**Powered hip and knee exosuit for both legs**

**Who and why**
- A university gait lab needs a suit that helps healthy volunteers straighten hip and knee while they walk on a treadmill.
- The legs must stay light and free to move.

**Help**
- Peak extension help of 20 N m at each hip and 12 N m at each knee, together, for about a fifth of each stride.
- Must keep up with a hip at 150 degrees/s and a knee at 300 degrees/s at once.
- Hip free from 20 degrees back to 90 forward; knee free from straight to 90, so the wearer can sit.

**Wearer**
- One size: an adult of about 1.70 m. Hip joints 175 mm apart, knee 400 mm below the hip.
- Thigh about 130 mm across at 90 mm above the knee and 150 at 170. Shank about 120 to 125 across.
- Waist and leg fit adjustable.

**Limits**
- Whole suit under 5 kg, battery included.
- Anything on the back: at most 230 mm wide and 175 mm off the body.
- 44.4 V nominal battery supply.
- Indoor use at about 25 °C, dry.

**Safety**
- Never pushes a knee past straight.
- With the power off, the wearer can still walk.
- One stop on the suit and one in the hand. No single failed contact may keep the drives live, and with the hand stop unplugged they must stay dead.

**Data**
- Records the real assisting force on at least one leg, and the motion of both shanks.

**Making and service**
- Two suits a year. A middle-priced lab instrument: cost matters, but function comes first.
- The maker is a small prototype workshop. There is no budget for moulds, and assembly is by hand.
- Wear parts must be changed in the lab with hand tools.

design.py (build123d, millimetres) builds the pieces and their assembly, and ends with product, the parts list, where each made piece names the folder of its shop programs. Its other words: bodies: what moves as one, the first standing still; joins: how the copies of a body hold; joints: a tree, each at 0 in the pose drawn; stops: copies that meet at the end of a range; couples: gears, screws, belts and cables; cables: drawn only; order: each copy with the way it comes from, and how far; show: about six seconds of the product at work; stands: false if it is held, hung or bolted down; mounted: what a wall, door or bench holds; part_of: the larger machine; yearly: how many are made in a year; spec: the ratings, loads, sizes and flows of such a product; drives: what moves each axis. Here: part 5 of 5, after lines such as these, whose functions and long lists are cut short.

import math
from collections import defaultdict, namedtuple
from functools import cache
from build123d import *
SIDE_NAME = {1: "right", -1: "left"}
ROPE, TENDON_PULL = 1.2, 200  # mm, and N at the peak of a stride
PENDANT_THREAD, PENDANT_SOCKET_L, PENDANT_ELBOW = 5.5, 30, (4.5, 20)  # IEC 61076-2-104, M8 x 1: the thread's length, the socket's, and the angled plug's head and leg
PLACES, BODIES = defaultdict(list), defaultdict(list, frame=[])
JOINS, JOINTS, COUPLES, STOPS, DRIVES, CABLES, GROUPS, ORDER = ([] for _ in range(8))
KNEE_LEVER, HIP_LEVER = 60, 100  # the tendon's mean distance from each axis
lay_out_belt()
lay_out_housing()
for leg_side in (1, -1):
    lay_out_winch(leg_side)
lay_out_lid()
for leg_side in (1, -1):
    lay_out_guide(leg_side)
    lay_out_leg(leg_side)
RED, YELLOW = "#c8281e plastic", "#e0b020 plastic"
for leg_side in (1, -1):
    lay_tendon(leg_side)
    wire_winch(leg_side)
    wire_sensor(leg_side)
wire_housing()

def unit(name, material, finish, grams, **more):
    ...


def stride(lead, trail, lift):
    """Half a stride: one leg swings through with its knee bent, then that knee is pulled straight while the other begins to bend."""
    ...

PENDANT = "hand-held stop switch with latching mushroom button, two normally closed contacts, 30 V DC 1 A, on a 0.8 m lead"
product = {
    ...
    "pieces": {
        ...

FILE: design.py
        "Insert M3x4": {"bought": "INSERT M3x4"},
        "Insert M4x6": {"bought": "INSERT M4x6"},
        "Insert M4x8": {"bought": "INSERT M4x8"},
        "Cable tie": unit("cable wrap 8 mm with locking head", "pa66", "black plastic", 0.7, flexible=True),
        "Pendant socket": unit("in-line socket M8, 4 poles, screw-locking, with no bridging contact", "PVC", "black plastic", 6,
            threads=[{"male": False, "d": 8, "pitch": 1, "from": [0, 0, PENDANT_SOCKET_L], "to": [0, 0, PENDANT_SOCKET_L - PENDANT_THREAD - 1]}]),
        "Pendant plug": unit("angled cable plug M8, 4 poles, screw-locking", "PVC", "black plastic", 5,
            threads=[{"male": True, "d": 8, "pitch": 1, "from": [0, 0, 0], "to": [0, 0, -PENDANT_THREAD]}]),
        "Pendant grip": unit(PENDANT, "ABS", YELLOW, 26),
        "Pendant button": unit(PENDANT, "ABS", RED, 3),
        "Charge plug": unit("XT30 plug, 15 A", "pa66", "#e2b32a plastic", 1),
        "Charger lead plug": unit("JST XH housing, 2 poles", "pa66", "white plastic", 0.2),
        "Power plug": unit("XT30 cable plug, 15 A", "pa66", "#e2b32a plastic", 1),
        "Battery plug": unit("XT60 cable plug, 30 A", "pa66", "#e2b32a plastic", 3),
        "Memory card": unit("microSD card, 8 GB", "glass-epoxy board", "black plastic", 0.4),
        "Phase plug": unit("MR30 cable plug, 3 poles, 15 A", "pa66", "#e2b32a plastic", 1.3),
        "Switch plug": unit("JST PH housing, 2 poles", "pa66", "white plastic", 0.1),

        "Bus plug": unit("JST PH housing, 3 poles", "pa66", "white plastic", 0.15),
        "Signal plug": unit("JST PH housing, 4 poles", "pa66", "white plastic", 0.2),
        "Amplifier plug": unit("JST PH housing, 5 poles", "pa66", "white plastic", 0.25),
        "Stop plug": unit("JST PH housing, 8 poles", "pa66", "white plastic", 0.35),
        "Small plug": unit("JST SH housing, 3 poles", "pa66", "white plastic", 0.1),
        "Hall plug": unit("JST SH housing, 6 poles", "pa66", "white plastic", 0.1),
        "Sensor plug": unit("JST GH housing, 4 poles", "pa66", "white plastic", 0.1),
        "Lead bush": unit("slit insulating shoulder bush 2.4 x 4 x 4", "pa66", "white plastic", 0.05),
        "Lead tie": unit("cable tie 2.5 x 100, nylon, 80 N", "pa66", "black plastic", 0.1, flexible=True),
        "Stop lead tie": unit("cable tie 2.5 x 100, nylon, 80 N, drawn tight on a 3 mm lead", "pa66", "black plastic", 0.1),
        "Lead boot": unit("adhesive-lined heat-shrink boot for a 3 mm lead", "rubber", "black rubber", 0.5),
        "Wave washer": unit("wave spring washer for bearing 624, 12.6 x 10 x 0.2, 15 N", "spring steel", "bright steel", 0.072, flexible=True),
    },
    "bodies": dict(BODIES),
    "joins": JOINS,
    "joints": JOINTS,
    "stops": STOPS,
    "couples": COUPLES,
    "drives": DRIVES,
    # Rails: 44.4 V from the battery on an XT60 plug, 10 A peak (the legs pull in turn) through a 15 A fuse. A 1 A fuse and the rocker feed the 5 V converter (0.5 A) and its 3.3 V regulator (0.25 A, of which the memory card takes up to 0.1).
    # Charging: 50.4 V, 1 A, from the yellow plug through the controller's 2 A fuse and a diode, which leaves the plug's pins dead.
    # Each motor: three phase wires on an MR30 plug (limited to 10 A) and a six-core lead (Hall sensors and thermistor) to its own driver,
    # which also reads the shaft's encoder magnet, and cuts back the current from 80 C in the winding.
    # Each driver: a 44.4 V lead on XT30 plugs (5 A, 10 A peak) and a CAN lead from the controller. There are no brakes or fans.
    # What the motors feed back goes to the battery, or above 52 V to the controller's brake resistor (2.9 A).
    # Stop: two 3.3 V loops, each through a contact of its own in the lid's button and in the hand-held stop, whose plug screws into the black lead.
    # Each loop holds one of the two transistors in the drivers' supply on; the processor only feeds the loops, and reads them through 100 k.
    # Each transistor: 100 V, at most 1.5 milliohms, on 6 cm2 of copper, for the 20 A that the 15 A fuse can let through for minutes.
    # Its loop turns it on through a gate driver of its own, whose charge pump gives the gate 10 V.
    # One loop also clears a latch, which only the power-on reset chip sets: the drives stay dead until the rocker is switched off and on.
    # Memory card: the processor writes the force and both shanks' motion to it 200 times a second.
    # Inertial sensors: 3.3 V and I2C through the long leads. Load cell: the thin lead to the amplifier, whose screened white lead carries 5 V and its signal on a five-pole plug.
    "cables": CABLES,
    "order": GROUPS + ORDER,
    "show": [*stride(1, -1, 70), *stride(-1, 1, 70), *stride(1, -1, 70)],
    "stands": False,
    "mounted": ["Belt lining-1"],  # the belt is buckled round the wearer, not bolted down
    "part_of": "wearer",
    "spec": {
        "grams": 3800,
        "volts": 44.4,
        # the tendon's peak pull, which lasts about a fifth of each stride
        "loads": [{"joint": f"{name} {joint}", "newton_metres": TENDON_PULL * lever / 1000} for name in SIDE_NAME.values() for joint, lever in (("knee", KNEE_LEVER), ("hip", HIP_LEVER))],
    },
}
